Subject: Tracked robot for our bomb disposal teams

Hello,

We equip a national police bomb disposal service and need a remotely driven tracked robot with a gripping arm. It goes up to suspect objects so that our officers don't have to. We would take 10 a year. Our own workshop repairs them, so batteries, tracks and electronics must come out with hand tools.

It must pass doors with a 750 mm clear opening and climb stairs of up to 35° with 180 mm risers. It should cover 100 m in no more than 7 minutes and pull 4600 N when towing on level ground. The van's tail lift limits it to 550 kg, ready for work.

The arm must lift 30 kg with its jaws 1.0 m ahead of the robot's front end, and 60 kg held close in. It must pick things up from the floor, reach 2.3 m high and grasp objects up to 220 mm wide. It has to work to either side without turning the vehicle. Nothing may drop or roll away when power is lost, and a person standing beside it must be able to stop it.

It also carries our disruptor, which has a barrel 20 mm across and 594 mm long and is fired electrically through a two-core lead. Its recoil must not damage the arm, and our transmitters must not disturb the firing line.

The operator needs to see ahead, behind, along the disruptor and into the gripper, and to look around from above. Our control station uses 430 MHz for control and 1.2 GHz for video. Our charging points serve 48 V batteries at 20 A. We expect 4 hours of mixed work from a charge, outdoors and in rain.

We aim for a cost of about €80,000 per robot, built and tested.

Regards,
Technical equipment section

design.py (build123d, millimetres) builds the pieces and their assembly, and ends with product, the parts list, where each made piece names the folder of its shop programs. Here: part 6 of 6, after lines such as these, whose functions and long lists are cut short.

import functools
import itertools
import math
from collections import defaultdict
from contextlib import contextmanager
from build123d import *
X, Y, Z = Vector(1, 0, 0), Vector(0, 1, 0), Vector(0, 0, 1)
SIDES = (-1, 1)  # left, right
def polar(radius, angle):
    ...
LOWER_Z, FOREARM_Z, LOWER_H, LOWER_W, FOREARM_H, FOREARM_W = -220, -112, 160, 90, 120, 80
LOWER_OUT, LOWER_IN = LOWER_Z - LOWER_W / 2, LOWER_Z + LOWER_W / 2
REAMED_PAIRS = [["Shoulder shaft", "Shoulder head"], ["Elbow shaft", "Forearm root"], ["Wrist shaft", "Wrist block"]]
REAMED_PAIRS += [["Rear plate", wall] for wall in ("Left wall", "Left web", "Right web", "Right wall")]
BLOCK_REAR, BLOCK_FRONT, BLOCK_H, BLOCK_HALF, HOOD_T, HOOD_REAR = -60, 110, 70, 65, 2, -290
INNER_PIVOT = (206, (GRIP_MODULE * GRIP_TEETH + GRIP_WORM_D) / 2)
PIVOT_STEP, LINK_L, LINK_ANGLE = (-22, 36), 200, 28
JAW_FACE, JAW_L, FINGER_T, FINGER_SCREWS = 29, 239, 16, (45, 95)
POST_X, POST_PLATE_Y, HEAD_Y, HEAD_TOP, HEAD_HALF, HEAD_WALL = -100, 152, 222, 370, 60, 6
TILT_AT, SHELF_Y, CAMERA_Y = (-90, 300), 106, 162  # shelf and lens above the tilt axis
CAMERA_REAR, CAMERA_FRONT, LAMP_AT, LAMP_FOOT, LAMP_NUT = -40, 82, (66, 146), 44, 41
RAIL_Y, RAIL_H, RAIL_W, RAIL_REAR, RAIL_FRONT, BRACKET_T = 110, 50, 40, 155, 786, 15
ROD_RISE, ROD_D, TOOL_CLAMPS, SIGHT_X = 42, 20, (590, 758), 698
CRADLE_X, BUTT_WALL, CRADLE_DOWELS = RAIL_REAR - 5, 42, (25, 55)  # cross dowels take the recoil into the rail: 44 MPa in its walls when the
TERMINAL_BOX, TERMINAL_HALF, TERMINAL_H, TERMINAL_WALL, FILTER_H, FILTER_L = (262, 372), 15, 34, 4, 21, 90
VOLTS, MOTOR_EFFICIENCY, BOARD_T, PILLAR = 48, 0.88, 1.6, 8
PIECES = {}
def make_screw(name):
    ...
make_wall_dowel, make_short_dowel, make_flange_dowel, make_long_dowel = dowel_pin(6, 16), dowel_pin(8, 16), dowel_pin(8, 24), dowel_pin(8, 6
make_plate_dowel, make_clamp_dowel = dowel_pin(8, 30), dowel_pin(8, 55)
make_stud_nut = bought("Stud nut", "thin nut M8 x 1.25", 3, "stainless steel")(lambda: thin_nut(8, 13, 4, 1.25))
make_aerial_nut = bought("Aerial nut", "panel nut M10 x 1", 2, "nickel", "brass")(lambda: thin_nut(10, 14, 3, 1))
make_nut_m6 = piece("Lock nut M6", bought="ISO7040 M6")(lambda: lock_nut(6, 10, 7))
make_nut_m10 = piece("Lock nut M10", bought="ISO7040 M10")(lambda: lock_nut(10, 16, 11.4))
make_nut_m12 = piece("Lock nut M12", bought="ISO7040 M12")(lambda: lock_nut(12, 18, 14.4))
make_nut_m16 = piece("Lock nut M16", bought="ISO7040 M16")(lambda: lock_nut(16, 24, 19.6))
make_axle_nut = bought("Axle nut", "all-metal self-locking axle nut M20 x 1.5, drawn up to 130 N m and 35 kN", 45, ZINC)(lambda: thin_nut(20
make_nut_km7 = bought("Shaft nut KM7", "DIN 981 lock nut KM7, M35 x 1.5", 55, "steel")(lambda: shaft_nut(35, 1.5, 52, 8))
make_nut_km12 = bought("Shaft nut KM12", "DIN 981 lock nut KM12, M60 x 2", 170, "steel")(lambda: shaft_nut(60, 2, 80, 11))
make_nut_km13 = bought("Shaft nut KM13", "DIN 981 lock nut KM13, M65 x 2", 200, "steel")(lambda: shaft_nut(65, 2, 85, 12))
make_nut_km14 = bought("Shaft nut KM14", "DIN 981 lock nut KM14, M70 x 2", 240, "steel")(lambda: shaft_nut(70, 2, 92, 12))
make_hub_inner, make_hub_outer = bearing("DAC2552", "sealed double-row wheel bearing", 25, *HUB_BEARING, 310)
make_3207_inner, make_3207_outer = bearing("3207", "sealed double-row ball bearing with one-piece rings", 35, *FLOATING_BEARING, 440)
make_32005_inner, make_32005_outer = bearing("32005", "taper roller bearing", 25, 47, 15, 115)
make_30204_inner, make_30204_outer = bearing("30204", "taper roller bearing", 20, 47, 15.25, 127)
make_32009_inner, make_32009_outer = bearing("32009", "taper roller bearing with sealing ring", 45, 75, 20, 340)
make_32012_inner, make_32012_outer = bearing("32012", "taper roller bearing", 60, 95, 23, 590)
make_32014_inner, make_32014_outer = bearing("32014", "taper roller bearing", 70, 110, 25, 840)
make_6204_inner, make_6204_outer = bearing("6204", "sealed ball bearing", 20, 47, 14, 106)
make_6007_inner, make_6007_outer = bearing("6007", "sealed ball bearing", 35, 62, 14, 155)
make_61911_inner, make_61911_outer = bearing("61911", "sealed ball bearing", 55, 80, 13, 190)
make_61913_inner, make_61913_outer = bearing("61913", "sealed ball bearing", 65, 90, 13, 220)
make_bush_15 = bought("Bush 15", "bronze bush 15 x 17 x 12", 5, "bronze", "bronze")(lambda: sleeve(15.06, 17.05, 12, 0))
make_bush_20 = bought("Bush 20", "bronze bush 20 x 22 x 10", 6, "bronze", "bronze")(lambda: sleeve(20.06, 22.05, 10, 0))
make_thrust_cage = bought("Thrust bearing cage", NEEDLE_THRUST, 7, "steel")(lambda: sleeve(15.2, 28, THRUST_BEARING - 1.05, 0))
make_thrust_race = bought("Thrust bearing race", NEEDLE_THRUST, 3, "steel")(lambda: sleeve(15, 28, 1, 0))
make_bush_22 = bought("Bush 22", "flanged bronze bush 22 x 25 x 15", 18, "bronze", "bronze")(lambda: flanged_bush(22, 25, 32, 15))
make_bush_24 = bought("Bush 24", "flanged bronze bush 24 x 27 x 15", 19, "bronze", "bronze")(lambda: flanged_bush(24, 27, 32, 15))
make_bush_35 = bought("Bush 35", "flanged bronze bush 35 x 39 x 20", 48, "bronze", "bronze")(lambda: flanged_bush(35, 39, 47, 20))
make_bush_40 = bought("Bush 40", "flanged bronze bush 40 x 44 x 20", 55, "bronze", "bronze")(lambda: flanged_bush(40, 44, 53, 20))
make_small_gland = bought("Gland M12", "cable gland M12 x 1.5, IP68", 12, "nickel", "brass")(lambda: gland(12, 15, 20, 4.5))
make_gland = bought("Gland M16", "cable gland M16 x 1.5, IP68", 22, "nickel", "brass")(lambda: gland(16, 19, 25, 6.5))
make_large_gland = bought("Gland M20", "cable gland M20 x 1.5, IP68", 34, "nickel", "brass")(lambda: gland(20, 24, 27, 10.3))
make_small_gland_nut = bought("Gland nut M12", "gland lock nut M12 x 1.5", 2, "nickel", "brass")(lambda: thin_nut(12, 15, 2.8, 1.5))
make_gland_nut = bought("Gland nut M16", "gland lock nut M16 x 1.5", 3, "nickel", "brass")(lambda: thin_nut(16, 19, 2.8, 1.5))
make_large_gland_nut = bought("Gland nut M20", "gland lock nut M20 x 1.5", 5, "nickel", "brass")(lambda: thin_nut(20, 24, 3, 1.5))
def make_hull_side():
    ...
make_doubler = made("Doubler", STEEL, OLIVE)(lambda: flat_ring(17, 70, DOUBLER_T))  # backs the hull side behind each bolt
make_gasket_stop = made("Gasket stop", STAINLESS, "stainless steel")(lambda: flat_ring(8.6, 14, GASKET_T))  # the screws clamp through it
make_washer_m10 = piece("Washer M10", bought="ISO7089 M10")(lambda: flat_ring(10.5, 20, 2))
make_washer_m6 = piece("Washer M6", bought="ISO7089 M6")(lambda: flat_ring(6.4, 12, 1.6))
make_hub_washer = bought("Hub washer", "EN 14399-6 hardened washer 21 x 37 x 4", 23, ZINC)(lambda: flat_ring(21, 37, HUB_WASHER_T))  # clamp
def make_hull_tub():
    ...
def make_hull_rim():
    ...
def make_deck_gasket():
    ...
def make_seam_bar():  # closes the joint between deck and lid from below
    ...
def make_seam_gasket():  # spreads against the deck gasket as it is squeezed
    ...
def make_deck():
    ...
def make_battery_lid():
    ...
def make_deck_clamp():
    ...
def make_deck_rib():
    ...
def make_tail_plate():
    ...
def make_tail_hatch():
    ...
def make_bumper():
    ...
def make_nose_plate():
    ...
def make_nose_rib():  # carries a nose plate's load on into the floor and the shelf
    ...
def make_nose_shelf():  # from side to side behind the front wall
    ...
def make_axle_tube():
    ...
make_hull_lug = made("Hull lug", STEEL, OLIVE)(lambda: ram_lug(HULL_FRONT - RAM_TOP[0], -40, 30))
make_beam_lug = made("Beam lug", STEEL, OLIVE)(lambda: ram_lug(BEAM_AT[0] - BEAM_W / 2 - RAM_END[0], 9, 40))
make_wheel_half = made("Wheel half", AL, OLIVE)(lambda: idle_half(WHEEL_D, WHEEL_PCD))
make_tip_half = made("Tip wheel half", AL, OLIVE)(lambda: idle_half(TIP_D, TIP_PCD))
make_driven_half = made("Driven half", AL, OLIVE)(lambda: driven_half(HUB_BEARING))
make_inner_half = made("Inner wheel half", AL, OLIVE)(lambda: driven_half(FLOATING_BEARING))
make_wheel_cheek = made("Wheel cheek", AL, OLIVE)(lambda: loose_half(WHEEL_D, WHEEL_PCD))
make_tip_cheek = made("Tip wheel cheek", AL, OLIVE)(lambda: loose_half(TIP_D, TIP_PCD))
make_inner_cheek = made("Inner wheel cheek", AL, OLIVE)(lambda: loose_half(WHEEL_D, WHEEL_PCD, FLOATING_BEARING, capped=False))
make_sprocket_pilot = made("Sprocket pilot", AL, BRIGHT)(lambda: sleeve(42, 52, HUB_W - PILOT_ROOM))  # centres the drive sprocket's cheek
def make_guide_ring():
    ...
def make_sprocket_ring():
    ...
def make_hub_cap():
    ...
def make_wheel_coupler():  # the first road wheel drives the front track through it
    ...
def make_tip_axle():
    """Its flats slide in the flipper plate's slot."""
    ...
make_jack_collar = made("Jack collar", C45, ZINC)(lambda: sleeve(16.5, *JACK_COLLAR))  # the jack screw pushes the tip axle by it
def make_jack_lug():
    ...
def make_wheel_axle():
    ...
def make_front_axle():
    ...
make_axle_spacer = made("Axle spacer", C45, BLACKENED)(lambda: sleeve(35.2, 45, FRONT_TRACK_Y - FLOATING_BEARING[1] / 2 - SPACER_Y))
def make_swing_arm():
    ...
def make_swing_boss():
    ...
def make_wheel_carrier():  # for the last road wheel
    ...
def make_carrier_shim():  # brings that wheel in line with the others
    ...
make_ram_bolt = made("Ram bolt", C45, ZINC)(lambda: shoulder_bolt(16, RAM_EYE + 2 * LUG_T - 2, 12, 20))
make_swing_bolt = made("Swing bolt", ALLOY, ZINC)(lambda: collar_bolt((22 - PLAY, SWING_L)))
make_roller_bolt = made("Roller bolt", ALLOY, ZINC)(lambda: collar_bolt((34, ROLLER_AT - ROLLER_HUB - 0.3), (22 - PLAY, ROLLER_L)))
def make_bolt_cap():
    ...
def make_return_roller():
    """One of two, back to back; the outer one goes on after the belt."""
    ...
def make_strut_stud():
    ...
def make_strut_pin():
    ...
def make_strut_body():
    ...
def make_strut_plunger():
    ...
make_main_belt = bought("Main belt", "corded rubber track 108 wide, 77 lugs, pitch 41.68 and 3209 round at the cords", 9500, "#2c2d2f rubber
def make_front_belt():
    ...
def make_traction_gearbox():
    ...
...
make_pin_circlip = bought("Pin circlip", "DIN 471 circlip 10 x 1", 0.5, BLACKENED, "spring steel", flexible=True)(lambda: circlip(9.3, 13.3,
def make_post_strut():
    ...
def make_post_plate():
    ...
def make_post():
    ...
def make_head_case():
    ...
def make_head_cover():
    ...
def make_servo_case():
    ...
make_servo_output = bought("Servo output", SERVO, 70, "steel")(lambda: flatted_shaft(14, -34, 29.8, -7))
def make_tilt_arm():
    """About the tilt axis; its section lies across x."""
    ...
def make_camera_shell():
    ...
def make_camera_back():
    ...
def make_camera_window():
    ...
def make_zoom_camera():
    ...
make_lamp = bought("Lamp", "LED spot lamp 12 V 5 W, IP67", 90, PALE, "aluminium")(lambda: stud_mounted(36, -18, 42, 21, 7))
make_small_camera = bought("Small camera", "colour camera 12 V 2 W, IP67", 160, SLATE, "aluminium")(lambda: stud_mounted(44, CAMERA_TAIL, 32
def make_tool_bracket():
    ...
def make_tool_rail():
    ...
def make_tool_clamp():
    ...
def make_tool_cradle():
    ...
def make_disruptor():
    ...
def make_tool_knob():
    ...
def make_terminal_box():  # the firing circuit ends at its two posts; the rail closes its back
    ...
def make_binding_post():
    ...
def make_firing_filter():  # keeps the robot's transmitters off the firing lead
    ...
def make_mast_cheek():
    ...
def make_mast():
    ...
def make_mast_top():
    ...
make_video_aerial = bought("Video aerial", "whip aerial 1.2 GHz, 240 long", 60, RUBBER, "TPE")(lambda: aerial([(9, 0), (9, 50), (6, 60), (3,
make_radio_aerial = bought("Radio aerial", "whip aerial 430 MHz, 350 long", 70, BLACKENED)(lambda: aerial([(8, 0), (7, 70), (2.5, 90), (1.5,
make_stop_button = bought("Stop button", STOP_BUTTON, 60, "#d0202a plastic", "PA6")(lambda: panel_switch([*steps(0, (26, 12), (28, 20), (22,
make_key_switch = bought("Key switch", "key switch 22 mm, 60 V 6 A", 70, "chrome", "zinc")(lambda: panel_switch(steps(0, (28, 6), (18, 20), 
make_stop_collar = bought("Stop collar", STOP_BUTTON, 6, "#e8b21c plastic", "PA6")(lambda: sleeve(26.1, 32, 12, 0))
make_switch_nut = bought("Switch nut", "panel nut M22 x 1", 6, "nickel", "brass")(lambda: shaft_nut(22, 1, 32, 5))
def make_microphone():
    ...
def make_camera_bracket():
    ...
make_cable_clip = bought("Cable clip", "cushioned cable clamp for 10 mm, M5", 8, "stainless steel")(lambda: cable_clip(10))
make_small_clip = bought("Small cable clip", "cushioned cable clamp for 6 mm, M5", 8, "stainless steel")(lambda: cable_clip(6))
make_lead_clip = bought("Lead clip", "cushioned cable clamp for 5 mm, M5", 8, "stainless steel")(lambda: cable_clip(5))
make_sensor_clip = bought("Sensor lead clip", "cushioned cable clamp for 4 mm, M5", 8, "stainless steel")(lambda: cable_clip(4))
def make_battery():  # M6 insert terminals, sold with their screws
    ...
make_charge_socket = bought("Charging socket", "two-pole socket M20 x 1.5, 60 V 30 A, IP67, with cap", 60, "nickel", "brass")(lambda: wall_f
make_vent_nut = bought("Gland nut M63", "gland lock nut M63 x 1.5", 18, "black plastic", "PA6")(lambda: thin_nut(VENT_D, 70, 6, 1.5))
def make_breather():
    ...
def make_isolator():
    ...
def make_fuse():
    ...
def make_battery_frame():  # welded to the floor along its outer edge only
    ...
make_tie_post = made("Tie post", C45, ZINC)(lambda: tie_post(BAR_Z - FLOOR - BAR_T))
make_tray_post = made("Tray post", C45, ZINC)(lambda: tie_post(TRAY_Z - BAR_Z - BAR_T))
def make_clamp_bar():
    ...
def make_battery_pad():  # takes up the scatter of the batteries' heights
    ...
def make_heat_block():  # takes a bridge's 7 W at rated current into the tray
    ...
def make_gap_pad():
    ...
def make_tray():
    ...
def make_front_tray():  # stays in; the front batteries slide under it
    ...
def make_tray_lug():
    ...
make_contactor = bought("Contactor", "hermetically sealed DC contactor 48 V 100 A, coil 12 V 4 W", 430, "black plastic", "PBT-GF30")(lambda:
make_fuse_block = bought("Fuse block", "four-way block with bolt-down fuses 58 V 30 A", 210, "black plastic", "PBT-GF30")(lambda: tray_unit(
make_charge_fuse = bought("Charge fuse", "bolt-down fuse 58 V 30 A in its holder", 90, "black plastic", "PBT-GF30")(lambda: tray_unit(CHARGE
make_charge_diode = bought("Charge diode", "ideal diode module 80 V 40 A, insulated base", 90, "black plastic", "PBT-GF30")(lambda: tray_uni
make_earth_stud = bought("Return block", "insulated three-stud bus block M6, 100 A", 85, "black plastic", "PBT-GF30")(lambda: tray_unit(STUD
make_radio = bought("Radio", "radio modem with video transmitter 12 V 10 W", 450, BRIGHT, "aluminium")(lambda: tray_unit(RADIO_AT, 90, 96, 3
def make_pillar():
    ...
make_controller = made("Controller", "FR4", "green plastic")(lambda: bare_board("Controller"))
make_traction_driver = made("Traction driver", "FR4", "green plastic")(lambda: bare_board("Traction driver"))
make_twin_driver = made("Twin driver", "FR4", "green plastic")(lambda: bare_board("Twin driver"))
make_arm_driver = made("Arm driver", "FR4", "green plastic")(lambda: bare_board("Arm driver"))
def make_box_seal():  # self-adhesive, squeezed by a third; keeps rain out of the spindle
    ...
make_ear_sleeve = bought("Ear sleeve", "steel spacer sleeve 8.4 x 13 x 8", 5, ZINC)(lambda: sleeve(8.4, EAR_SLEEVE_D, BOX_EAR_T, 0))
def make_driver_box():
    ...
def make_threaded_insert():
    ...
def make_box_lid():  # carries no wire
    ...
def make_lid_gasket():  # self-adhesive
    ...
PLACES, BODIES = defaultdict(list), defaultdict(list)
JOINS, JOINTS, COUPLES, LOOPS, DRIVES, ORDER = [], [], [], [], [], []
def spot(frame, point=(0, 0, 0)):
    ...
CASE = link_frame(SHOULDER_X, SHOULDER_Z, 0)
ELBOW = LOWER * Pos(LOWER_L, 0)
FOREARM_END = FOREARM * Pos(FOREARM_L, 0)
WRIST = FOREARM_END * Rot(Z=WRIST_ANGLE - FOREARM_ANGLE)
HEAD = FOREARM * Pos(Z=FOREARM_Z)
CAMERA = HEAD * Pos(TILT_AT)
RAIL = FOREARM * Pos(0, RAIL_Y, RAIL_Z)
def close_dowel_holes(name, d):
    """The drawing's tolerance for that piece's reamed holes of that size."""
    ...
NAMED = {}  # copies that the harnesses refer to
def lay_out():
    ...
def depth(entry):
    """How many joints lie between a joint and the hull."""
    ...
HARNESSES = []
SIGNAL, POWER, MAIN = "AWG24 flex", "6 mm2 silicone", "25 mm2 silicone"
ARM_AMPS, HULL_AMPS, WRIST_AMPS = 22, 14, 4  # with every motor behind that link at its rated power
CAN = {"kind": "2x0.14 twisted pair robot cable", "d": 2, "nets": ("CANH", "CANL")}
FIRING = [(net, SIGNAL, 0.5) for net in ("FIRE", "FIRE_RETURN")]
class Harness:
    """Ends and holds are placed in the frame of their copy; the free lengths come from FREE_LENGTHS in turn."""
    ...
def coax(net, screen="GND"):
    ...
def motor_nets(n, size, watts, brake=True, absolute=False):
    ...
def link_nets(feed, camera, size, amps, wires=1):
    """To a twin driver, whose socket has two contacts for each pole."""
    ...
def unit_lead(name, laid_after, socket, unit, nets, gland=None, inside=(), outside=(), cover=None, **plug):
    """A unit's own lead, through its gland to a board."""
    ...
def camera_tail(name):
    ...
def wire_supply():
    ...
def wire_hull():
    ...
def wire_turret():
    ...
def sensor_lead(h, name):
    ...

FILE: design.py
def wire_arm():
    h, board = Harness("Arm", "Lid gasket-1"), "Arm driver-1"
    box, wall, post, wrist = [h.hold(NAMED[name]) for name in ("arm gland", "wall clip", "post clip", "wrist clip")]
    lower, upper = [[h.hold(clip) for clip in NAMED[name]] for name in ("lower clips", "forearm clips")]
    for key, ref in (("bus", "J2"), ("head", "J3"), ("aim", "J4"), ("angle 1", "J21"), ("angle 2", "J22"), ("angle 3", "J23")):
        h.run(h.plug(key, board, ref, fitted_in_place=True), box)
    round_shoulder = [spot(CASE, (*polar(150, a), LOWER_Z - 15)) for a in (-110, -70, -35)]
    round_elbow = [spot(ELBOW, (-60, -60, LOWER_OUT - 70)), spot(ELBOW, (-70, 70, LOWER_OUT - 60)), spot(ELBOW, (40, 125, LOWER_Z))]
    h.run(box, wall, *round_shoulder, *lower, *round_elbow, post, cover="sleeve")
    over_wrist = [spot(FOREARM_END, (30, 130, FOREARM_Z)), spot(WRIST, (50, 130, -45))]
    h.run(post, upper[0], cover="yellow spiral")
    h.run(*upper, *over_wrist, wrist, spot(WRIST, (HOOD_REAR - 20, BLOCK_H + 15, -30)), h.hold(NAMED["wrist bus gland"]), h.plug("hand", "Twin driver-2", "J1", fitted_in_place=True), cover="sleeve")
    h.pin_to_pin("bus", "hand", *link_nets("WRIST48", "WRIST", "AWG18 flex", WRIST_AMPS))
    under = h.hold(NAMED["under clip"])
    h.run(lower[-1], spot(ELBOW, (-120, -200, LOWER_IN)), under, cover="yellow spiral")  # the coiled cords
    for n, (name, clip) in enumerate((("shoulder", lower[0]), ("elbow", lower[-1]), ("wrist", under)), 1):
        h.run(clip, *sensor_lead(h, name), cover="sleeve")
        h.pin_to_pin(f"angle {n}", name, "+5V", "GND", f"ANGLE{n}")
    first, *ties = [h.tie("Tool rail-1", (x, 0, s * (RAIL_W / 2 + 2.5))) for x, s in ((255, 1), (430, -1), (550, -1))]
    under_rail = [spot(RAIL, (x, -RAIL_H / 2 - 5, z)) for x, z in ((305, 8), (375, -15))]
    h.run(upper[0], first, *under_rail, *ties, h.end("sight", *camera_tail("sight")), cover="sleeve")
    h.run(upper[0], spot(RAIL, (CRADLE_X - 25, -10, 0)), h.end("firing", "Firing filter-1", (0, 0, FILTER_L), Z), cover="yellow sleeve")
    h.pin_to_pin("aim", "sight", "+12V", "GND", coax("VIDEO_SIGHT"))
    h.pin_to_pin("firing", "aim", *FIRING, skip=4)
    head_nets = [("+12V", "AWG22 flex", 2.2), ("GND", "AWG22 flex", 2.2), CAN, coax("VIDEO_HEAD")]
    h.run(post, spot(HEAD, (POST_X, POST_PLATE_Y - 25, -75)), spot(HEAD, (POST_X - 110, POST_PLATE_Y + 40, -70)), h.hold(NAMED["head gland"]), h.end("pan", "Servo case-1", (-8, 22, 30), Y, "JST XH 6", X, fitted_in_place=True), cover="sleeve")
    h.pin_to_pin("head", "pan", *head_nets)

    h = Harness("Servo link", "Servo case-2")
    h.run(h.end("pan", "Servo case-1", (0, -22, 30), -Y, "JST XH 6", X), h.end("tilt", "Servo case-2", (8, 0, 42), Z, "JST XH 6", Y), cover="twisted")
    h.pin_to_pin("pan", "tilt", *head_nets)
    h = Harness("Camera", "Servo output-2")
    tilt = h.end("tilt", "Servo output-2", (0, 0, -34), -Z)
    zoom = h.end("zoom", "Zoom camera-1", (-18, CAMERA_Y - 8, 0), -X, "solder", Z, pitch=2)
    h.run(tilt, h.hold(NAMED["tilt clip"]), spot(CAMERA, (-75, CAMERA_Y - 40, -40)), h.hold(NAMED["camera gland"]), zoom, cover="sleeve")
    h.pin_to_pin(tilt, zoom, *head_nets)
    for k, s in enumerate(SIDES, 1):
        h = Harness(f"Lamp {k}", "Zoom camera-1")
        h.run(h.end("lamp", f"Lamp-{k}", (0, 0, -7), -Z, row=Y), h.end("zoom", "Zoom camera-1", (0, LAMP_AT[1], s * 25), Z * s, "solder", Y))
        h.pin_to_pin("lamp", "zoom", ("+12V LAMP", SIGNAL, 0.4), ("GND", SIGNAL, 0.4))

    board, after = "Twin driver-2", "@wrist back"
    unit_lead("Roll motor", after, (board, "J11"), ("Roll motor-1", (0, 0, ROLL_MOTOR_L), Z), motor_nets(1, "AWG22 flex", 60, absolute=True))
    h = Harness("Grip motor", after)
    motor = h.end("unit", "Grip motor-1", (0, 0, GRIP_MOTOR_L), Z)
    for key, ref in (("board", "J12"), ("force", "J3")):
        h.run(h.plug(key, board, ref), motor)
    h.pin_to_pin("board", motor, *motor_nets(2, "AWG22 flex", 90, brake=False))
    h.pin_to_pin("force", motor, "+5V", "GND", "FORCE", skip=8)
    unit_lead("Gripper camera", after, (board, "J2"), camera_tail("gripper camera"), ["+12V", "GND", coax("VIDEO", "SCREEN")], "wrist camera gland", outside=[spot(WRIST, (HOOD_REAR - 10, BLOCK_H + 10, 25))])


def wire_tool():
    inner, outer = Harness("Firing posts", "Binding post-2"), Harness("Firing lead", "Disruptor-1")
    inner.end("unit", "Firing filter-1", (0, 0, -9), -Z)
    outer.end("unit", "Disruptor-1", (0, 0, 0), -Z)
    round_cradle = [spot(RAIL, at) for at in ((CRADLE_X - 10, ROD_RISE, -5), (CRADLE_X, ROD_RISE, -38), (TERMINAL_BOX[0], 30, -50))]
    for k, (net, *rating) in enumerate(FIRING, 1):
        post = f"Binding post-{k}"
        inner.run("unit", inner.end(f"post {k}", post, (0, 0, -10), -Z, "solder"))
        outer.run("unit", *round_cradle, outer.end(f"post {k}", post, (0, -4, 5.5), -Y, "screw"))
        for h in (inner, outer):
            h.wire(net, f"unit.{k}", f"post {k}.1", *rating)


def wire():
    wire_supply()
    wire_hull()
    wire_turret()
    wire_arm()
    wire_tool()


if __name__ == "__main__":
    lay_out()
    assembly = Compound(children=[
        *[place * make_hull_tub() for place in PLACES["Hull tub"]],  # Hull tub
        *[place * make_hull_side() for place in PLACES["Hull side"]],  # Hull side
        *[place * make_doubler() for place in PLACES["Doubler"]],  # Doubler
        *[place * make_battery_frame() for place in PLACES["Battery frame"]],  # Battery frame
        *[place * make_nose_rib() for place in PLACES["Nose rib"]],  # Nose rib
        *[place * make_nose_shelf() for place in PLACES["Nose shelf"]],  # Nose shelf
        *[place * make_hull_rim() for place in PLACES["Hull rim"]],  # Hull rim
        *[place * make_tail_plate() for place in PLACES["Tail plate"]],  # Tail plate
        *[place * make_nose_plate() for place in PLACES["Nose plate"]],  # Nose plate
        *[place * make_axle_tube() for place in PLACES["Axle tube"]],  # Axle tube
        *[place * make_hull_lug() for place in PLACES["Hull lug"]],  # Hull lug
        *[place * make_breather() for place in PLACES["Breather"]],  # Breather
        *[place * make_vent_nut() for place in PLACES["Gland nut M63"]],  # Gland nut M63
        *[place * make_isolator() for place in PLACES["Isolator"]],  # Isolator
        *[place * make_ram_body() for place in PLACES["Ram body"]],  # Ram body
        *[place * make_ram_tube() for place in PLACES["Ram tube"]],  # Ram tube
        *[place * make_ram_rod() for place in PLACES["Ram rod"]],  # Ram rod
        *[place * make_ram_bolt() for place in PLACES["Ram bolt"]],  # Ram bolt
        *[place * make_nut_m12() for place in PLACES["Lock nut M12"]],  # Lock nut M12
        *[place * make_flipper_beam() for place in PLACES["Flipper beam"]],  # Flipper beam
        *[place * make_beam_lug() for place in PLACES["Beam lug"]],  # Beam lug
        *[place * make_flipper_plate() for place in PLACES["Flipper plate"]],  # Flipper plate
        *[place * make_flipper_boss() for place in PLACES["Flipper boss"]],  # Flipper boss
        *[place * make_jack_lug() for place in PLACES["Jack lug"]],  # Jack lug
        *[place * make_bush_35() for place in PLACES["Bush 35"]],  # Bush 35
        *[place * make_eye_pad() for place in PLACES["Eye pad"]],  # Eye pad
        *[place * make_towing_eye() for place in PLACES["Towing eye"]],  # Towing eye
        *[place * make_front_axle() for place in PLACES["Front axle"]],  # Front axle
        *[place * make_ram_cover() for place in PLACES["Ram cover"]],  # Ram cover
        *[place * make_ram_plate() for place in PLACES["Ram plate"]],  # Ram plate
        *[place * make_traction_gearbox() for place in PLACES["Traction gearbox"]],  # Traction gearbox
        *[place * make_traction_output() for place in PLACES["Traction output"]],  # Traction output
        *[place * make_traction_motor() for place in PLACES["Traction motor"]],  # Traction motor
        *[place * make_traction_rotor() for place in PLACES["Traction rotor"]],  # Traction rotor
        *[place * make_traction_brake() for place in PLACES["Traction brake"]],  # Traction brake
        *[place * make_washer_m10() for place in PLACES["Washer M10"]],  # Washer M10
        *[place * make_driven_half() for place in PLACES["Driven half"]],  # Driven half
        *[place * make_sprocket_pilot() for place in PLACES["Sprocket pilot"]],  # Sprocket pilot
        *[place * make_sprocket_ring() for place in PLACES["Sprocket ring"]],  # Sprocket ring
        *[place * make_long_dowel() for place in PLACES["Dowel 8x60"]],  # Dowel 8x60
        *[place * make_swing_bolt() for place in PLACES["Swing bolt"]],  # Swing bolt
        *[place * make_nut_m16() for place in PLACES["Lock nut M16"]],  # Lock nut M16
        *[place * make_swing_arm() for place in PLACES["Swing arm"]],  # Swing arm
        *[place * make_swing_boss() for place in PLACES["Swing boss"]],  # Swing boss
        *[place * make_wheel_axle() for place in PLACES["Wheel axle"]],  # Wheel axle
        *[place * make_strut_pin() for place in PLACES["Strut pin"]],  # Strut pin
        *[place * make_bush_22() for place in PLACES["Bush 22"]],  # Bush 22
        *[place * make_bolt_cap() for place in PLACES["Bolt cap"]],  # Bolt cap
        *[place * make_strut_stud() for place in PLACES["Strut stud"]],  # Strut stud
        *[place * make_strut_body() for place in PLACES["Strut body"]],  # Strut body
        *[place * make_strut_plunger() for place in PLACES["Strut plunger"]],  # Strut plunger
        *[place * make_carrier_shim() for place in PLACES["Carrier shim"]],  # Carrier shim
        *[place * make_wheel_carrier() for place in PLACES["Wheel carrier"]],  # Wheel carrier
        *[place * make_nut_m10() for place in PLACES["Lock nut M10"]],  # Lock nut M10
        *[place * make_tip_axle() for place in PLACES["Tip axle"]],  # Tip axle
        *[place * make_jack_collar() for place in PLACES["Jack collar"]],  # Jack collar
        *[place * make_stud_nut() for place in PLACES["Stud nut"]],  # Stud nut
        *[place * make_tip_half() for place in PLACES["Tip wheel half"]],  # Tip wheel half
        *[place * make_hub_inner() for place in PLACES["Bearing DAC2552 inner"]],  # Bearing DAC2552 inner
        *[place * make_hub_outer() for place in PLACES["Bearing DAC2552 outer"]],  # Bearing DAC2552 outer
        *[place * make_hub_washer() for place in PLACES["Hub washer"]],  # Hub washer
        *[place * make_axle_nut() for place in PLACES["Axle nut"]],  # Axle nut
        *[place * make_guide_ring() for place in PLACES["Guide ring"]],  # Guide ring
        *[place * make_axle_spacer() for place in PLACES["Axle spacer"]],  # Axle spacer
        *[place * make_wheel_coupler() for place in PLACES["Wheel coupler"]],  # Wheel coupler
        *[place * make_inner_half() for place in PLACES["Inner wheel half"]],  # Inner wheel half
        *[place * make_3207_inner() for place in PLACES["Bearing 3207 inner"]],  # Bearing 3207 inner
        *[place * make_3207_outer() for place in PLACES["Bearing 3207 outer"]],  # Bearing 3207 outer
        *[place * make_front_belt() for place in PLACES["Front belt"]],  # Front belt
        *[place * make_inner_cheek() for place in PLACES["Inner wheel cheek"]],  # Inner wheel cheek
        *[place * make_tip_cheek() for place in PLACES["Tip wheel cheek"]],  # Tip wheel cheek
        *[place * make_hub_cap() for place in PLACES["Hub cap"]],  # Hub cap
        *[place * make_wheel_half() for place in PLACES["Wheel half"]],  # Wheel half
        *[place * make_roller_bolt() for place in PLACES["Roller bolt"]],  # Roller bolt
        *[place * make_return_roller() for place in PLACES["Return roller"]],  # Return roller
        *[place * make_main_belt() for place in PLACES["Main belt"]],  # Main belt
        *[place * make_wheel_cheek() for place in PLACES["Wheel cheek"]],  # Wheel cheek
        *[place * make_bumper() for place in PLACES["Bumper"]],  # Bumper
        *[place * make_tail_hatch() for place in PLACES["Tail hatch"]],  # Tail hatch
        *[place * make_large_gland() for place in PLACES["Gland M20"]],  # Gland M20
        *[place * make_small_gland() for place in PLACES["Gland M12"]],  # Gland M12
        *[place * make_gland() for place in PLACES["Gland M16"]],  # Gland M16
        *[place * make_charge_socket() for place in PLACES["Charging socket"]],  # Charging socket
        *[place * make_tie_post() for place in PLACES["Tie post"]],  # Tie post
        *[place * make_battery() for place in PLACES["Battery"]],  # Battery
        *[place * make_fuse() for place in PLACES["Main fuse"]],  # Main fuse
        *[place * make_battery_pad() for place in PLACES["Battery pad"]],  # Battery pad
        *[place * make_clamp_bar() for place in PLACES["Clamp bar"]],  # Clamp bar
        *[place * make_tray_post() for place in PLACES["Tray post"]],  # Tray post
        *[place * make_tray() for place in PLACES["Tray"]],  # Tray
        *[place * make_front_tray() for place in PLACES["Front tray"]],  # Front tray
        *[place * make_tray_lug() for place in PLACES["Tray lug"]],  # Tray lug
        *[place * make_pillar() for place in PLACES["Pillar"]],  # Pillar
        *[place * make_controller() for place in PLACES["Controller"]],  # Controller
        *[place * make_twin_driver() for place in PLACES["Twin driver"]],  # Twin driver
        *[place * make_heat_block() for place in PLACES["Heat block"]],  # Heat block
        *[place * make_gap_pad() for place in PLACES["Gap pad"]],  # Gap pad
        *[place * make_traction_driver() for place in PLACES["Traction driver"]],  # Traction driver
        *[place * make_contactor() for place in PLACES["Contactor"]],  # Contactor
        *[place * make_fuse_block() for place in PLACES["Fuse block"]],  # Fuse block
        *[place * make_charge_fuse() for place in PLACES["Charge fuse"]],  # Charge fuse

        *[place * make_charge_diode() for place in PLACES["Charge diode"]],  # Charge diode
        *[place * make_earth_stud() for place in PLACES["Return block"]],  # Return block
        *[place * make_radio() for place in PLACES["Radio"]],  # Radio
        *[place * make_cable_clip() for place in PLACES["Cable clip"]],  # Cable clip
        *[place * make_deck_gasket() for place in PLACES["Deck gasket"]],  # Deck gasket
        *[place * make_gasket_stop() for place in PLACES["Gasket stop"]],  # Gasket stop
        *[place * make_deck() for place in PLACES["Deck"]],  # Deck
        *[place * make_seam_gasket() for place in PLACES["Seam gasket"]],  # Seam gasket
        *[place * make_seam_bar() for place in PLACES["Seam bar"]],  # Seam bar
        *[place * make_slew_housing() for place in PLACES["Slew housing"]],  # Slew housing
        *[place * make_spindle() for place in PLACES["Spindle"]],  # Spindle
        *[place * make_turret_plate() for place in PLACES["Turret plate"]],  # Turret plate
        *[place * make_turret_grommet() for place in PLACES["Turret grommet"]],  # Turret grommet
        *[place * make_shoulder_shaft() for place in PLACES["Shoulder shaft"]],  # Shoulder shaft
        *[place * make_bush_40() for place in PLACES["Bush 40"]],  # Bush 40
        *[place * make_shoulder_seal() for place in PLACES["Shoulder seal"]],  # Shoulder seal
        *[place * make_left_wall() for place in PLACES["Left wall"]],  # Left wall
        *[place * make_32012_inner() for place in PLACES["Bearing 32012 inner"]],  # Bearing 32012 inner
        *[place * make_32012_outer() for place in PLACES["Bearing 32012 outer"]],  # Bearing 32012 outer
        *[place * make_long_key() for place in PLACES["Key 14x9x63"]],  # Key 14x9x63
        *[place * make_shoulder_hub() for place in PLACES["Shoulder hub"]],  # Shoulder hub
        *[place * make_arm_wheel() for place in PLACES["Arm wheel"]],  # Arm wheel
        *[place * make_clutch_cone() for place in PLACES["Clutch cone"]],  # Clutch cone
        *[place * make_shoulder_spring() for place in PLACES["Shoulder clutch spring"]],  # Shoulder clutch spring
        *[place * make_clutch_nut() for place in PLACES["Clutch nut"]],  # Clutch nut
        *[place * make_shoulder_shims() for place in PLACES["Shoulder shims"]],  # Shoulder shims
        *[place * make_left_web() for place in PLACES["Left web"]],  # Left web
        *[place * make_nut_km12() for place in PLACES["Shaft nut KM12"]],  # Shaft nut KM12
        *[place * make_middle_shaft() for place in PLACES["Middle shaft"]],  # Middle shaft
        *[place * make_bush_24() for place in PLACES["Bush 24"]],  # Bush 24
        *[place * make_middle_key() for place in PLACES["Key 12x6x70"]],  # Key 12x6x70
        *[place * make_elbow_hub() for place in PLACES["Elbow hub"]],  # Elbow hub
        *[place * make_elbow_spring() for place in PLACES["Elbow clutch spring"]],  # Elbow clutch spring
        *[place * make_61911_inner() for place in PLACES["Bearing 61911 inner"]],  # Bearing 61911 inner
        *[place * make_61911_outer() for place in PLACES["Bearing 61911 outer"]],  # Bearing 61911 outer
        *[place * make_circlip() for place in PLACES["Circlip"]],  # Circlip
        *[place * make_right_web() for place in PLACES["Right web"]],  # Right web
        *[place * make_inner_shaft() for place in PLACES["Inner shaft"]],  # Inner shaft
        *[place * make_small_key() for place in PLACES["Key 8x7x70"]],  # Key 8x7x70
        *[place * make_wrist_hub() for place in PLACES["Wrist hub"]],  # Wrist hub
        *[place * make_wrist_spring() for place in PLACES["Wrist clutch spring"]],  # Wrist clutch spring
        *[place * make_right_wall() for place in PLACES["Right wall"]],  # Right wall
        *[place * make_arm_worm() for place in PLACES["Arm worm"]],  # Arm worm
        *[place * make_rear_plate() for place in PLACES["Rear plate"]],  # Rear plate
        *[place * make_plate_dowel() for place in PLACES["Dowel 8x30"]],  # Dowel 8x30
        *[place * make_32005_inner() for place in PLACES["Bearing 32005 inner"]],  # Bearing 32005 inner
        *[place * make_32005_outer() for place in PLACES["Bearing 32005 outer"]],  # Bearing 32005 outer
        *[place * make_drive_ring() for place in PLACES["Drive ring"]],  # Drive ring
        *[place * GEARMOTORS["Shoulder gearhead"]() for place in PLACES["Shoulder gearhead"]],  # Shoulder gearhead
        *[place * GEARMOTORS["Shoulder output"]() for place in PLACES["Shoulder output"]],  # Shoulder output
        *[place * GEARMOTORS["Shoulder adapter"]() for place in PLACES["Shoulder adapter"]],  # Shoulder adapter
        *[place * GEARMOTORS["Shoulder motor"]() for place in PLACES["Shoulder motor"]],  # Shoulder motor
        *[place * GEARMOTORS["Shoulder rotor"]() for place in PLACES["Shoulder rotor"]],  # Shoulder rotor
        *[place * GEARMOTORS["Shoulder brake"]() for place in PLACES["Shoulder brake"]],  # Shoulder brake
        *[place * GEARMOTORS["Elbow gearhead"]() for place in PLACES["Elbow gearhead"]],  # Elbow gearhead
        *[place * GEARMOTORS["Elbow output"]() for place in PLACES["Elbow output"]],  # Elbow output
        *[place * GEARMOTORS["Elbow adapter"]() for place in PLACES["Elbow adapter"]],  # Elbow adapter
        *[place * GEARMOTORS["Elbow motor"]() for place in PLACES["Elbow motor"]],  # Elbow motor
        *[place * GEARMOTORS["Elbow rotor"]() for place in PLACES["Elbow rotor"]],  # Elbow rotor
        *[place * GEARMOTORS["Elbow brake"]() for place in PLACES["Elbow brake"]],  # Elbow brake
        *[place * GEARMOTORS["Wrist gearhead"]() for place in PLACES["Wrist gearhead"]],  # Wrist gearhead
        *[place * GEARMOTORS["Wrist output"]() for place in PLACES["Wrist output"]],  # Wrist output
        *[place * GEARMOTORS["Wrist adapter"]() for place in PLACES["Wrist adapter"]],  # Wrist adapter
        *[place * GEARMOTORS["Wrist motor"]() for place in PLACES["Wrist motor"]],  # Wrist motor
        *[place * GEARMOTORS["Wrist rotor"]() for place in PLACES["Wrist rotor"]],  # Wrist rotor
        *[place * GEARMOTORS["Wrist brake"]() for place in PLACES["Wrist brake"]],  # Wrist brake
        *[place * make_worm_cup() for place in PLACES["Worm cup"]],  # Worm cup
        *[place * make_front_plate() for place in PLACES["Front plate"]],  # Front plate
        *[place * make_wall_dowel() for place in PLACES["Dowel 6x16"]],  # Dowel 6x16
        *[place * make_housing_lid() for place in PLACES["Housing lid"]],  # Housing lid
        *[place * make_column_head() for place in PLACES["Column head"]],  # Column head
        *[place * make_32014_inner() for place in PLACES["Bearing 32014 inner"]],  # Bearing 32014 inner
        *[place * make_32014_outer() for place in PLACES["Bearing 32014 outer"]],  # Bearing 32014 outer
        *[place * make_turret_seal() for place in PLACES["Turret seal"]],  # Turret seal
        *[place * make_turret_shims() for place in PLACES["Turret shims"]],  # Turret shims
        *[place * make_spindle_spacer() for place in PLACES["Spindle spacer"]],  # Spindle spacer
        *[place * make_slew_wheel() for place in PLACES["Slew wheel"]],  # Slew wheel
        *[place * make_abutment_ring() for place in PLACES["Abutment ring"]],  # Abutment ring
        *[place * make_nut_km14() for place in PLACES["Shaft nut KM14"]],  # Shaft nut KM14
        *[place * make_slew_worm() for place in PLACES["Slew worm"]],  # Slew worm
        *[place * make_support_washer() for place in PLACES["Support washer"]],  # Support washer
        *[place * make_30204_inner() for place in PLACES["Bearing 30204 inner"]],  # Bearing 30204 inner
        *[place * make_30204_outer() for place in PLACES["Bearing 30204 outer"]],  # Bearing 30204 outer
        *[place * make_slew_cap() for place in PLACES["Slew cap"]],  # Slew cap
        *[place * make_slew_pilot() for place in PLACES["Slew pilot"]],  # Slew pilot
        *[place * GEARMOTORS["Slew gearbox"]() for place in PLACES["Slew gearbox"]],  # Slew gearbox
        *[place * GEARMOTORS["Slew output"]() for place in PLACES["Slew output"]],  # Slew output
        *[place * GEARMOTORS["Slew adapter"]() for place in PLACES["Slew adapter"]],  # Slew adapter
        *[place * GEARMOTORS["Slew motor"]() for place in PLACES["Slew motor"]],  # Slew motor
        *[place * GEARMOTORS["Slew rotor"]() for place in PLACES["Slew rotor"]],  # Slew rotor
        *[place * GEARMOTORS["Slew brake"]() for place in PLACES["Slew brake"]],  # Slew brake
        *[place * make_stop_collar() for place in PLACES["Stop collar"]],  # Stop collar
        *[place * make_stop_button() for place in PLACES["Stop button"]],  # Stop button
        *[place * make_key_switch() for place in PLACES["Key switch"]],  # Key switch
        *[place * make_switch_nut() for place in PLACES["Switch nut"]],  # Switch nut
        *[place * make_small_camera() for place in PLACES["Small camera"]],  # Small camera
        *[place * make_arm_driver() for place in PLACES["Arm driver"]],  # Arm driver
        *[place * make_box_seal() for place in PLACES["Box seal"]],  # Box seal
        *[place * make_driver_box() for place in PLACES["Driver box"]],  # Driver box
        *[place * make_threaded_insert() for place in PLACES["Threaded insert"]],  # Threaded insert
        *[place * make_lid_gasket() for place in PLACES["Lid gasket"]],  # Lid gasket
        *[place * make_box_lid() for place in PLACES["Box lid"]],  # Box lid
        *[place * make_ear_sleeve() for place in PLACES["Ear sleeve"]],  # Ear sleeve
        *[place * make_large_gland_nut() for place in PLACES["Gland nut M20"]],  # Gland nut M20
        *[place * make_small_gland_nut() for place in PLACES["Gland nut M12"]],  # Gland nut M12
        *[place * make_gland_nut() for place in PLACES["Gland nut M16"]],  # Gland nut M16
        *[place * make_microphone() for place in PLACES["Microphone"]],  # Microphone
        *[place * make_camera_bracket() for place in PLACES["Camera bracket"]],  # Camera bracket
        *[place * make_sensor_clip() for place in PLACES["Sensor lead clip"]],  # Sensor lead clip
        *[place * make_end_washer() for place in PLACES["End washer"]],  # End washer
        *[place * make_magnet_screw() for place in PLACES["Magnet screw"]],  # Magnet screw
        *[place * make_barrel_plate() for place in PLACES["Barrel plate"]],  # Barrel plate
        *[place * make_angle_sensor() for place in PLACES["Angle sensor"]],  # Angle sensor
        *[place * make_barrel_cover() for place in PLACES["Barrel cover"]],  # Barrel cover
        *[place * make_battery_lid() for place in PLACES["Battery lid"]],  # Battery lid
        *[place * make_mast() for place in PLACES["Mast"]],  # Mast
        *[place * make_mast_top() for place in PLACES["Mast top"]],  # Mast top
        *[place * make_mast_cheek() for place in PLACES["Mast cheek"]],  # Mast cheek
        *[place * make_nut_m6() for place in PLACES["Lock nut M6"]],  # Lock nut M6
        *[place * make_video_aerial() for place in PLACES["Video aerial"]],  # Video aerial
        *[place * make_aerial_nut() for place in PLACES["Aerial nut"]],  # Aerial nut
        *[place * make_radio_aerial() for place in PLACES["Radio aerial"]],  # Radio aerial
        *[place * make_deck_rib() for place in PLACES["Deck rib"]],  # Deck rib
        *[place * make_deck_clamp() for place in PLACES["Deck clamp"]],  # Deck clamp
        *[place * make_lower_arm() for place in PLACES["Lower arm"]],  # Lower arm
        *[place * make_type_plate() for place in PLACES["Type plate"]],  # Type plate
        *[place * make_shoulder_head() for place in PLACES["Shoulder head"]],  # Shoulder head
        *[place * make_lower_shim() for place in PLACES["Lower shim"]],  # Lower shim
        *[place * make_elbow_head() for place in PLACES["Elbow head"]],  # Elbow head
        *[place * make_elbow_cartridge() for place in PLACES["Elbow cartridge"]],  # Elbow cartridge
        *[place * make_32009_inner() for place in PLACES["Bearing 32009 inner"]],  # Bearing 32009 inner
        *[place * make_32009_outer() for place in PLACES["Bearing 32009 outer"]],  # Bearing 32009 outer
        *[place * make_flange_dowel() for place in PLACES["Dowel 8x24"]],  # Dowel 8x24
        *[place * make_elbow_shaft() for place in PLACES["Elbow shaft"]],  # Elbow shaft
        *[place * make_forearm_root() for place in PLACES["Forearm root"]],  # Forearm root
        *[place * make_short_dowel() for place in PLACES["Dowel 8x16"]],  # Dowel 8x16
        *[place * make_forearm() for place in PLACES["Forearm"]],  # Forearm
        *[place * make_slot_nut() for place in PLACES["Slot nut"]],  # Slot nut
        *[place * make_washer_m6() for place in PLACES["Washer M6"]],  # Washer M6
        *[place * make_forearm_shim() for place in PLACES["Forearm shim"]],  # Forearm shim
        *[place * make_wrist_head() for place in PLACES["Wrist head"]],  # Wrist head
        *[place * make_6007_inner() for place in PLACES["Bearing 6007 inner"]],  # Bearing 6007 inner
        *[place * make_6007_outer() for place in PLACES["Bearing 6007 outer"]],  # Bearing 6007 outer
        *[place * make_elbow_sprocket() for place in PLACES["Elbow sprocket"]],  # Elbow sprocket
        *[place * make_nut_km7() for place in PLACES["Shaft nut KM7"]],  # Shaft nut KM7
        *[place * make_elbow_chain() for place in PLACES["Elbow chain"]],  # Elbow chain
        *[place * make_transfer_shaft() for place in PLACES["Transfer shaft"]],  # Transfer shaft
        *[place * make_wrist_sprocket() for place in PLACES["Wrist sprocket"]],  # Wrist sprocket
        *[place * make_lower_chain() for place in PLACES["Lower wrist chain"]],  # Lower wrist chain
        *[place * make_wrist_block() for place in PLACES["Wrist block"]],  # Wrist block
        *[place * make_wrist_shaft() for place in PLACES["Wrist shaft"]],  # Wrist shaft
        *[place * make_roll_tube() for place in PLACES["Roll tube"]],  # Roll tube
        *[place * make_61913_inner() for place in PLACES["Bearing 61913 inner"]],  # Bearing 61913 inner
        *[place * make_61913_outer() for place in PLACES["Bearing 61913 outer"]],  # Bearing 61913 outer
        *[place * make_roll_spacer() for place in PLACES["Roll spacer"]],  # Roll spacer
        *[place * make_roll_key() for place in PLACES["Key 6x4x14"]],  # Key 6x4x14
        *[place * make_roll_gear() for place in PLACES["Roll gear"]],  # Roll gear
        *[place * make_nut_km13() for place in PLACES["Shaft nut KM13"]],  # Shaft nut KM13
        *[place * make_gear_case() for place in PLACES["Gear case"]],  # Gear case
        *[place * make_roll_motor() for place in PLACES["Roll motor"]],  # Roll motor
        *[place * make_roll_output() for place in PLACES["Roll output"]],  # Roll output
        *[place * make_roll_pinion() for place in PLACES["Roll pinion"]],  # Roll pinion
        *[place * make_bush_20() for place in PLACES["Bush 20"]],  # Bush 20
        *[place * make_palm() for place in PLACES["Palm"]],  # Palm
        *[place * make_bush_15() for place in PLACES["Bush 15"]],  # Bush 15
        *[place * make_grip_motor() for place in PLACES["Grip motor"]],  # Grip motor
        *[place * make_grip_output() for place in PLACES["Grip output"]],  # Grip output
        *[place * make_thrust_cage() for place in PLACES["Thrust bearing cage"]],  # Thrust bearing cage
        *[place * make_thrust_race() for place in PLACES["Thrust bearing race"]],  # Thrust bearing race
        *[place * make_grip_worm() for place in PLACES["Grip worm"]],  # Grip worm
        *[place * make_nose_block() for place in PLACES["Nose block"]],  # Nose block
        *[place * make_palm_plate() for place in PLACES["Palm plate"]],  # Palm plate
        *[place * make_jaw_link() for place in PLACES["Jaw link"]],  # Jaw link
        *[place * make_guide_link() for place in PLACES["Guide link"]],  # Guide link
        *[place * make_wheel_pin() for place in PLACES["Wheel pin"]],  # Wheel pin
        *[place * make_trunnion_seal() for place in PLACES["Trunnion seal"]],  # Trunnion seal
        *[place * make_palm_cover() for place in PLACES["Palm cover"]],  # Palm cover
        *[place * make_grip_wheel() for place in PLACES["Grip wheel"]],  # Grip wheel
        *[place * make_jaw_carrier() for place in PLACES["Jaw carrier"]],  # Jaw carrier
        *[place * make_finger() for place in PLACES["Finger"]],  # Finger
        *[place * make_jaw_pad() for place in PLACES["Jaw pad"]],  # Jaw pad
        *[place * make_feeler() for place in PLACES["Feeler"]],  # Feeler
        *[place * make_link_pin() for place in PLACES["Link pin"]],  # Link pin
        *[place * make_pin_circlip() for place in PLACES["Pin circlip"]],  # Pin circlip
        *[place * make_jaw_pin() for place in PLACES["Jaw pin"]],  # Jaw pin
        *[place * make_wrist_hood() for place in PLACES["Wrist hood"]],  # Wrist hood
        *[place * make_wrist_back() for place in PLACES["Wrist back"]],  # Wrist back
        *[place * make_duplex_sprocket() for place in PLACES["Duplex sprocket"]],  # Duplex sprocket
        *[place * make_upper_chain() for place in PLACES["Upper wrist chain"]],  # Upper wrist chain
        *[place * make_wrist_spacer() for place in PLACES["Wrist spacer"]],  # Wrist spacer
        *[place * make_wrist_lid() for place in PLACES["Wrist lid"]],  # Wrist lid
        *[place * make_6204_inner() for place in PLACES["Bearing 6204 inner"]],  # Bearing 6204 inner
        *[place * make_6204_outer() for place in PLACES["Bearing 6204 outer"]],  # Bearing 6204 outer
        *[place * make_wrist_cap() for place in PLACES["Wrist cap"]],  # Wrist cap
        *[place * make_cone_plate() for place in PLACES["Cone plate"]],  # Cone plate
        *[place * make_cone_cover() for place in PLACES["Cone cover"]],  # Cone cover
        *[place * make_small_clip() for place in PLACES["Small cable clip"]],  # Small cable clip
        *[place * make_lead_clip() for place in PLACES["Lead clip"]],  # Lead clip
        *[place * make_post() for place in PLACES["Post"]],  # Post
        *[place * make_post_plate() for place in PLACES["Post plate"]],  # Post plate
        *[place * make_post_strut() for place in PLACES["Post strut"]],  # Post strut
        *[place * make_head_case() for place in PLACES["Head case"]],  # Head case
        *[place * make_servo_case() for place in PLACES["Servo case"]],  # Servo case
        *[place * make_servo_output() for place in PLACES["Servo output"]],  # Servo output
        *[place * make_head_cover() for place in PLACES["Head cover"]],  # Head cover
        *[place * make_camera_shell() for place in PLACES["Camera shell"]],  # Camera shell
        *[place * make_camera_window() for place in PLACES["Camera window"]],  # Camera window
        *[place * make_lamp() for place in PLACES["Lamp"]],  # Lamp
        *[place * make_zoom_camera() for place in PLACES["Zoom camera"]],  # Zoom camera
        *[place * make_tilt_arm() for place in PLACES["Tilt arm"]],  # Tilt arm
        *[place * make_camera_back() for place in PLACES["Camera back"]],  # Camera back
        *[place * make_tool_bracket() for place in PLACES["Tool bracket"]],  # Tool bracket
        *[place * make_tool_rail() for place in PLACES["Tool rail"]],  # Tool rail
        *[place * make_tool_cradle() for place in PLACES["Tool cradle"]],  # Tool cradle
        *[place * make_clamp_dowel() for place in PLACES["Dowel 8x55"]],  # Dowel 8x55
        *[place * make_terminal_box() for place in PLACES["Terminal box"]],  # Terminal box
        *[place * make_firing_filter() for place in PLACES["Firing filter"]],  # Firing filter
        *[place * make_binding_post() for place in PLACES["Binding post"]],  # Binding post
        *[place * make_disruptor() for place in PLACES["Disruptor"]],  # Disruptor
        *[place * make_tool_clamp() for place in PLACES["Tool clamp"]],  # Tool clamp
        *[place * make_tool_knob() for place in PLACES["Tool knob"]],  # Tool knob
        *[place * make_screw("Set M8x10") for place in PLACES["Set screw M8x10"]],  # Set screw M8x10
        *[place * make_screw("Button M6x12") for place in PLACES["Button screw M6x12"]],  # Button screw M6x12
        *[place * make_screw("Hex M10x25") for place in PLACES["Hex screw M10x25"]],  # Hex screw M10x25
        *[place * make_screw("Flat M8x25") for place in PLACES["Flat screw M8x25"]],  # Flat screw M8x25
        *[place * make_screw("Cap M10x30") for place in PLACES["Cap screw M10x30"]],  # Cap screw M10x30
        *[place * make_screw("Hex M8x40") for place in PLACES["Hex screw M8x40"]],  # Hex screw M8x40
        *[place * make_screw("Cap M8x110") for place in PLACES["Cap screw M8x110"]],  # Cap screw M8x110
        *[place * make_screw("Cap M8x70") for place in PLACES["Cap screw M8x70"]],  # Cap screw M8x70
        *[place * make_screw("Button M4x12") for place in PLACES["Button screw M4x12"]],  # Button screw M4x12
        *[place * make_screw("Flat M8x45") for place in PLACES["Flat screw M8x45"]],  # Flat screw M8x45
        *[place * make_screw("Cap M6x10") for place in PLACES["Cap screw M6x10"]],  # Cap screw M6x10
        *[place * make_screw("Button M8x25") for place in PLACES["Button screw M8x25"]],  # Button screw M8x25
        *[place * make_screw("Button M8x16") for place in PLACES["Button screw M8x16"]],  # Button screw M8x16
        *[place * make_screw("Cap M3x6") for place in PLACES["Cap screw M3x6"]],  # Cap screw M3x6
        *[place * make_screw("Flat M4x16") for place in PLACES["Flat screw M4x16"]],  # Flat screw M4x16
        *[place * make_screw("Button M5x10") for place in PLACES["Button screw M5x10"]],  # Button screw M5x10
        *[place * make_screw("Button M6x16") for place in PLACES["Button screw M6x16"]],  # Button screw M6x16
        *[place * make_screw("Flat M10x30") for place in PLACES["Flat screw M10x30"]],  # Flat screw M10x30
        *[place * make_screw("Cap M8x25") for place in PLACES["Cap screw M8x25"]],  # Cap screw M8x25
        *[place * make_screw("Cap M6x65") for place in PLACES["Cap screw M6x65"]],  # Cap screw M6x65
        *[place * make_screw("Cap M6x20") for place in PLACES["Cap screw M6x20"]],  # Cap screw M6x20
        *[place * make_screw("Flat M6x20") for place in PLACES["Flat screw M6x20"]],  # Flat screw M6x20
        *[place * make_screw("Button M5x12") for place in PLACES["Button screw M5x12"]],  # Button screw M5x12
        *[place * make_screw("Flat M8x35") for place in PLACES["Flat screw M8x35"]],  # Flat screw M8x35
        *[place * make_screw("Cap M10x130") for place in PLACES["Cap screw M10x130"]],  # Cap screw M10x130
        *[place * make_screw("Button M5x16") for place in PLACES["Button screw M5x16"]],  # Button screw M5x16
        *[place * make_screw("Cap M6x100") for place in PLACES["Cap screw M6x100"]],  # Cap screw M6x100
        *[place * make_screw("Hex M8x20") for place in PLACES["Hex screw M8x20"]],  # Hex screw M8x20
        *[place * make_screw("Button M4x16") for place in PLACES["Button screw M4x16"]],  # Button screw M4x16
        *[place * make_screw("Button M6x35") for place in PLACES["Button screw M6x35"]],  # Button screw M6x35
        *[place * make_screw("Cap M8x20") for place in PLACES["Cap screw M8x20"]],  # Cap screw M8x20
        *[place * make_screw("Cap M6x80") for place in PLACES["Cap screw M6x80"]],  # Cap screw M6x80
        *[place * make_screw("Flat M8x16") for place in PLACES["Flat screw M8x16"]],  # Flat screw M8x16
        *[place * make_screw("Button M6x8") for place in PLACES["Button screw M6x8"]],  # Button screw M6x8
        *[place * make_screw("Flat M4x20") for place in PLACES["Flat screw M4x20"]],  # Flat screw M4x20
        *[place * make_screw("Cap M6x60") for place in PLACES["Cap screw M6x60"]],  # Cap screw M6x60
        *[place * make_screw("Cap M4x20") for place in PLACES["Cap screw M4x20"]],  # Cap screw M4x20
        *[place * make_screw("Cap M5x30") for place in PLACES["Cap screw M5x30"]],  # Cap screw M5x30
        *[place * make_screw("Set M4x12") for place in PLACES["Set screw M4x12"]],  # Set screw M4x12
        *[place * make_screw("Flat M8x20") for place in PLACES["Flat screw M8x20"]],  # Flat screw M8x20
        *[place * make_screw("Button M8x20") for place in PLACES["Button screw M8x20"]],  # Button screw M8x20
        *[place * make_screw("Tapping 2.9x13") for place in PLACES["Tapping screw 2.9x13"]],  # Tapping screw 2.9x13
        *[place * make_screw("Set M8x20") for place in PLACES["Set screw M8x20"]],  # Set screw M8x20
        *[place * make_screw("Hex M8x25") for place in PLACES["Hex screw M8x25"]],  # Hex screw M8x25
        *[place * make_screw("Flat M6x35") for place in PLACES["Flat screw M6x35"]],  # Flat screw M6x35
    ])

    product = {
        "name": "PIAP Inspector tracked bomb disposal robot",
        "yearly": 10,
        "pieces": PIECES,
        "bodies": BODIES,
        "joins": JOINS,
        "joints": sorted(JOINTS, key=depth),
        "couples": COUPLES,
        "loops": LOOPS,
        "drives": DRIVES,
        "tools": [{"on": "Finger-1", "at": spot(WRIST, (INNER_PIVOT[0] + polar(LINK_L, LINK_ANGLE)[0] + JAW_L - 40, 0)), "payload_kg": 30}],
        "harnesses": HARNESSES,
        "tolerances": {
            "together": REAMED_PAIRS,
            **{name: close_dowel_holes(name, 6) for name in ("Gear case", "Wrist block")},
            **{name: close_dowel_holes(name, 8) for name in ("Palm", "Nose block", "Palm plate")},
        },
        "rolls": {"along": [-1, 0, 0], "wheels": [["left track", "Sprocket ring-1"], ["right track", "Sprocket ring-4"]]},
        "order": ORDER,
        "show": [
            {"move": {"roll": 300, "front tilt": -22, "shoulder": 25, "elbow": -20, "camera pan": 40}, "seconds": 1.5},
            {"move": {"shoulder": -32, "elbow": 14, "wrist pitch": 6, "camera pan": 0, "camera tilt": -8}, "seconds": 1.5},
            {"move": {"grip": -26}, "seconds": 0.8},
            {"move": {"shoulder": 62, "elbow": -35, "wrist pitch": -20, "camera tilt": -20, "front tilt": 0}, "seconds": 1.8},
            {"move": {"turret": 80, "wrist roll": 90, "roll": 0}, "seconds": 1.6},
        ],
        "spec": {"grams": 550000, "size": [None, 670, None], "volts": VOLTS, "run_hours": 4, "loads": [{"on": "Towing eye-1", "newtons": 4600, "way": [-1, 0, 0]}]},
    }
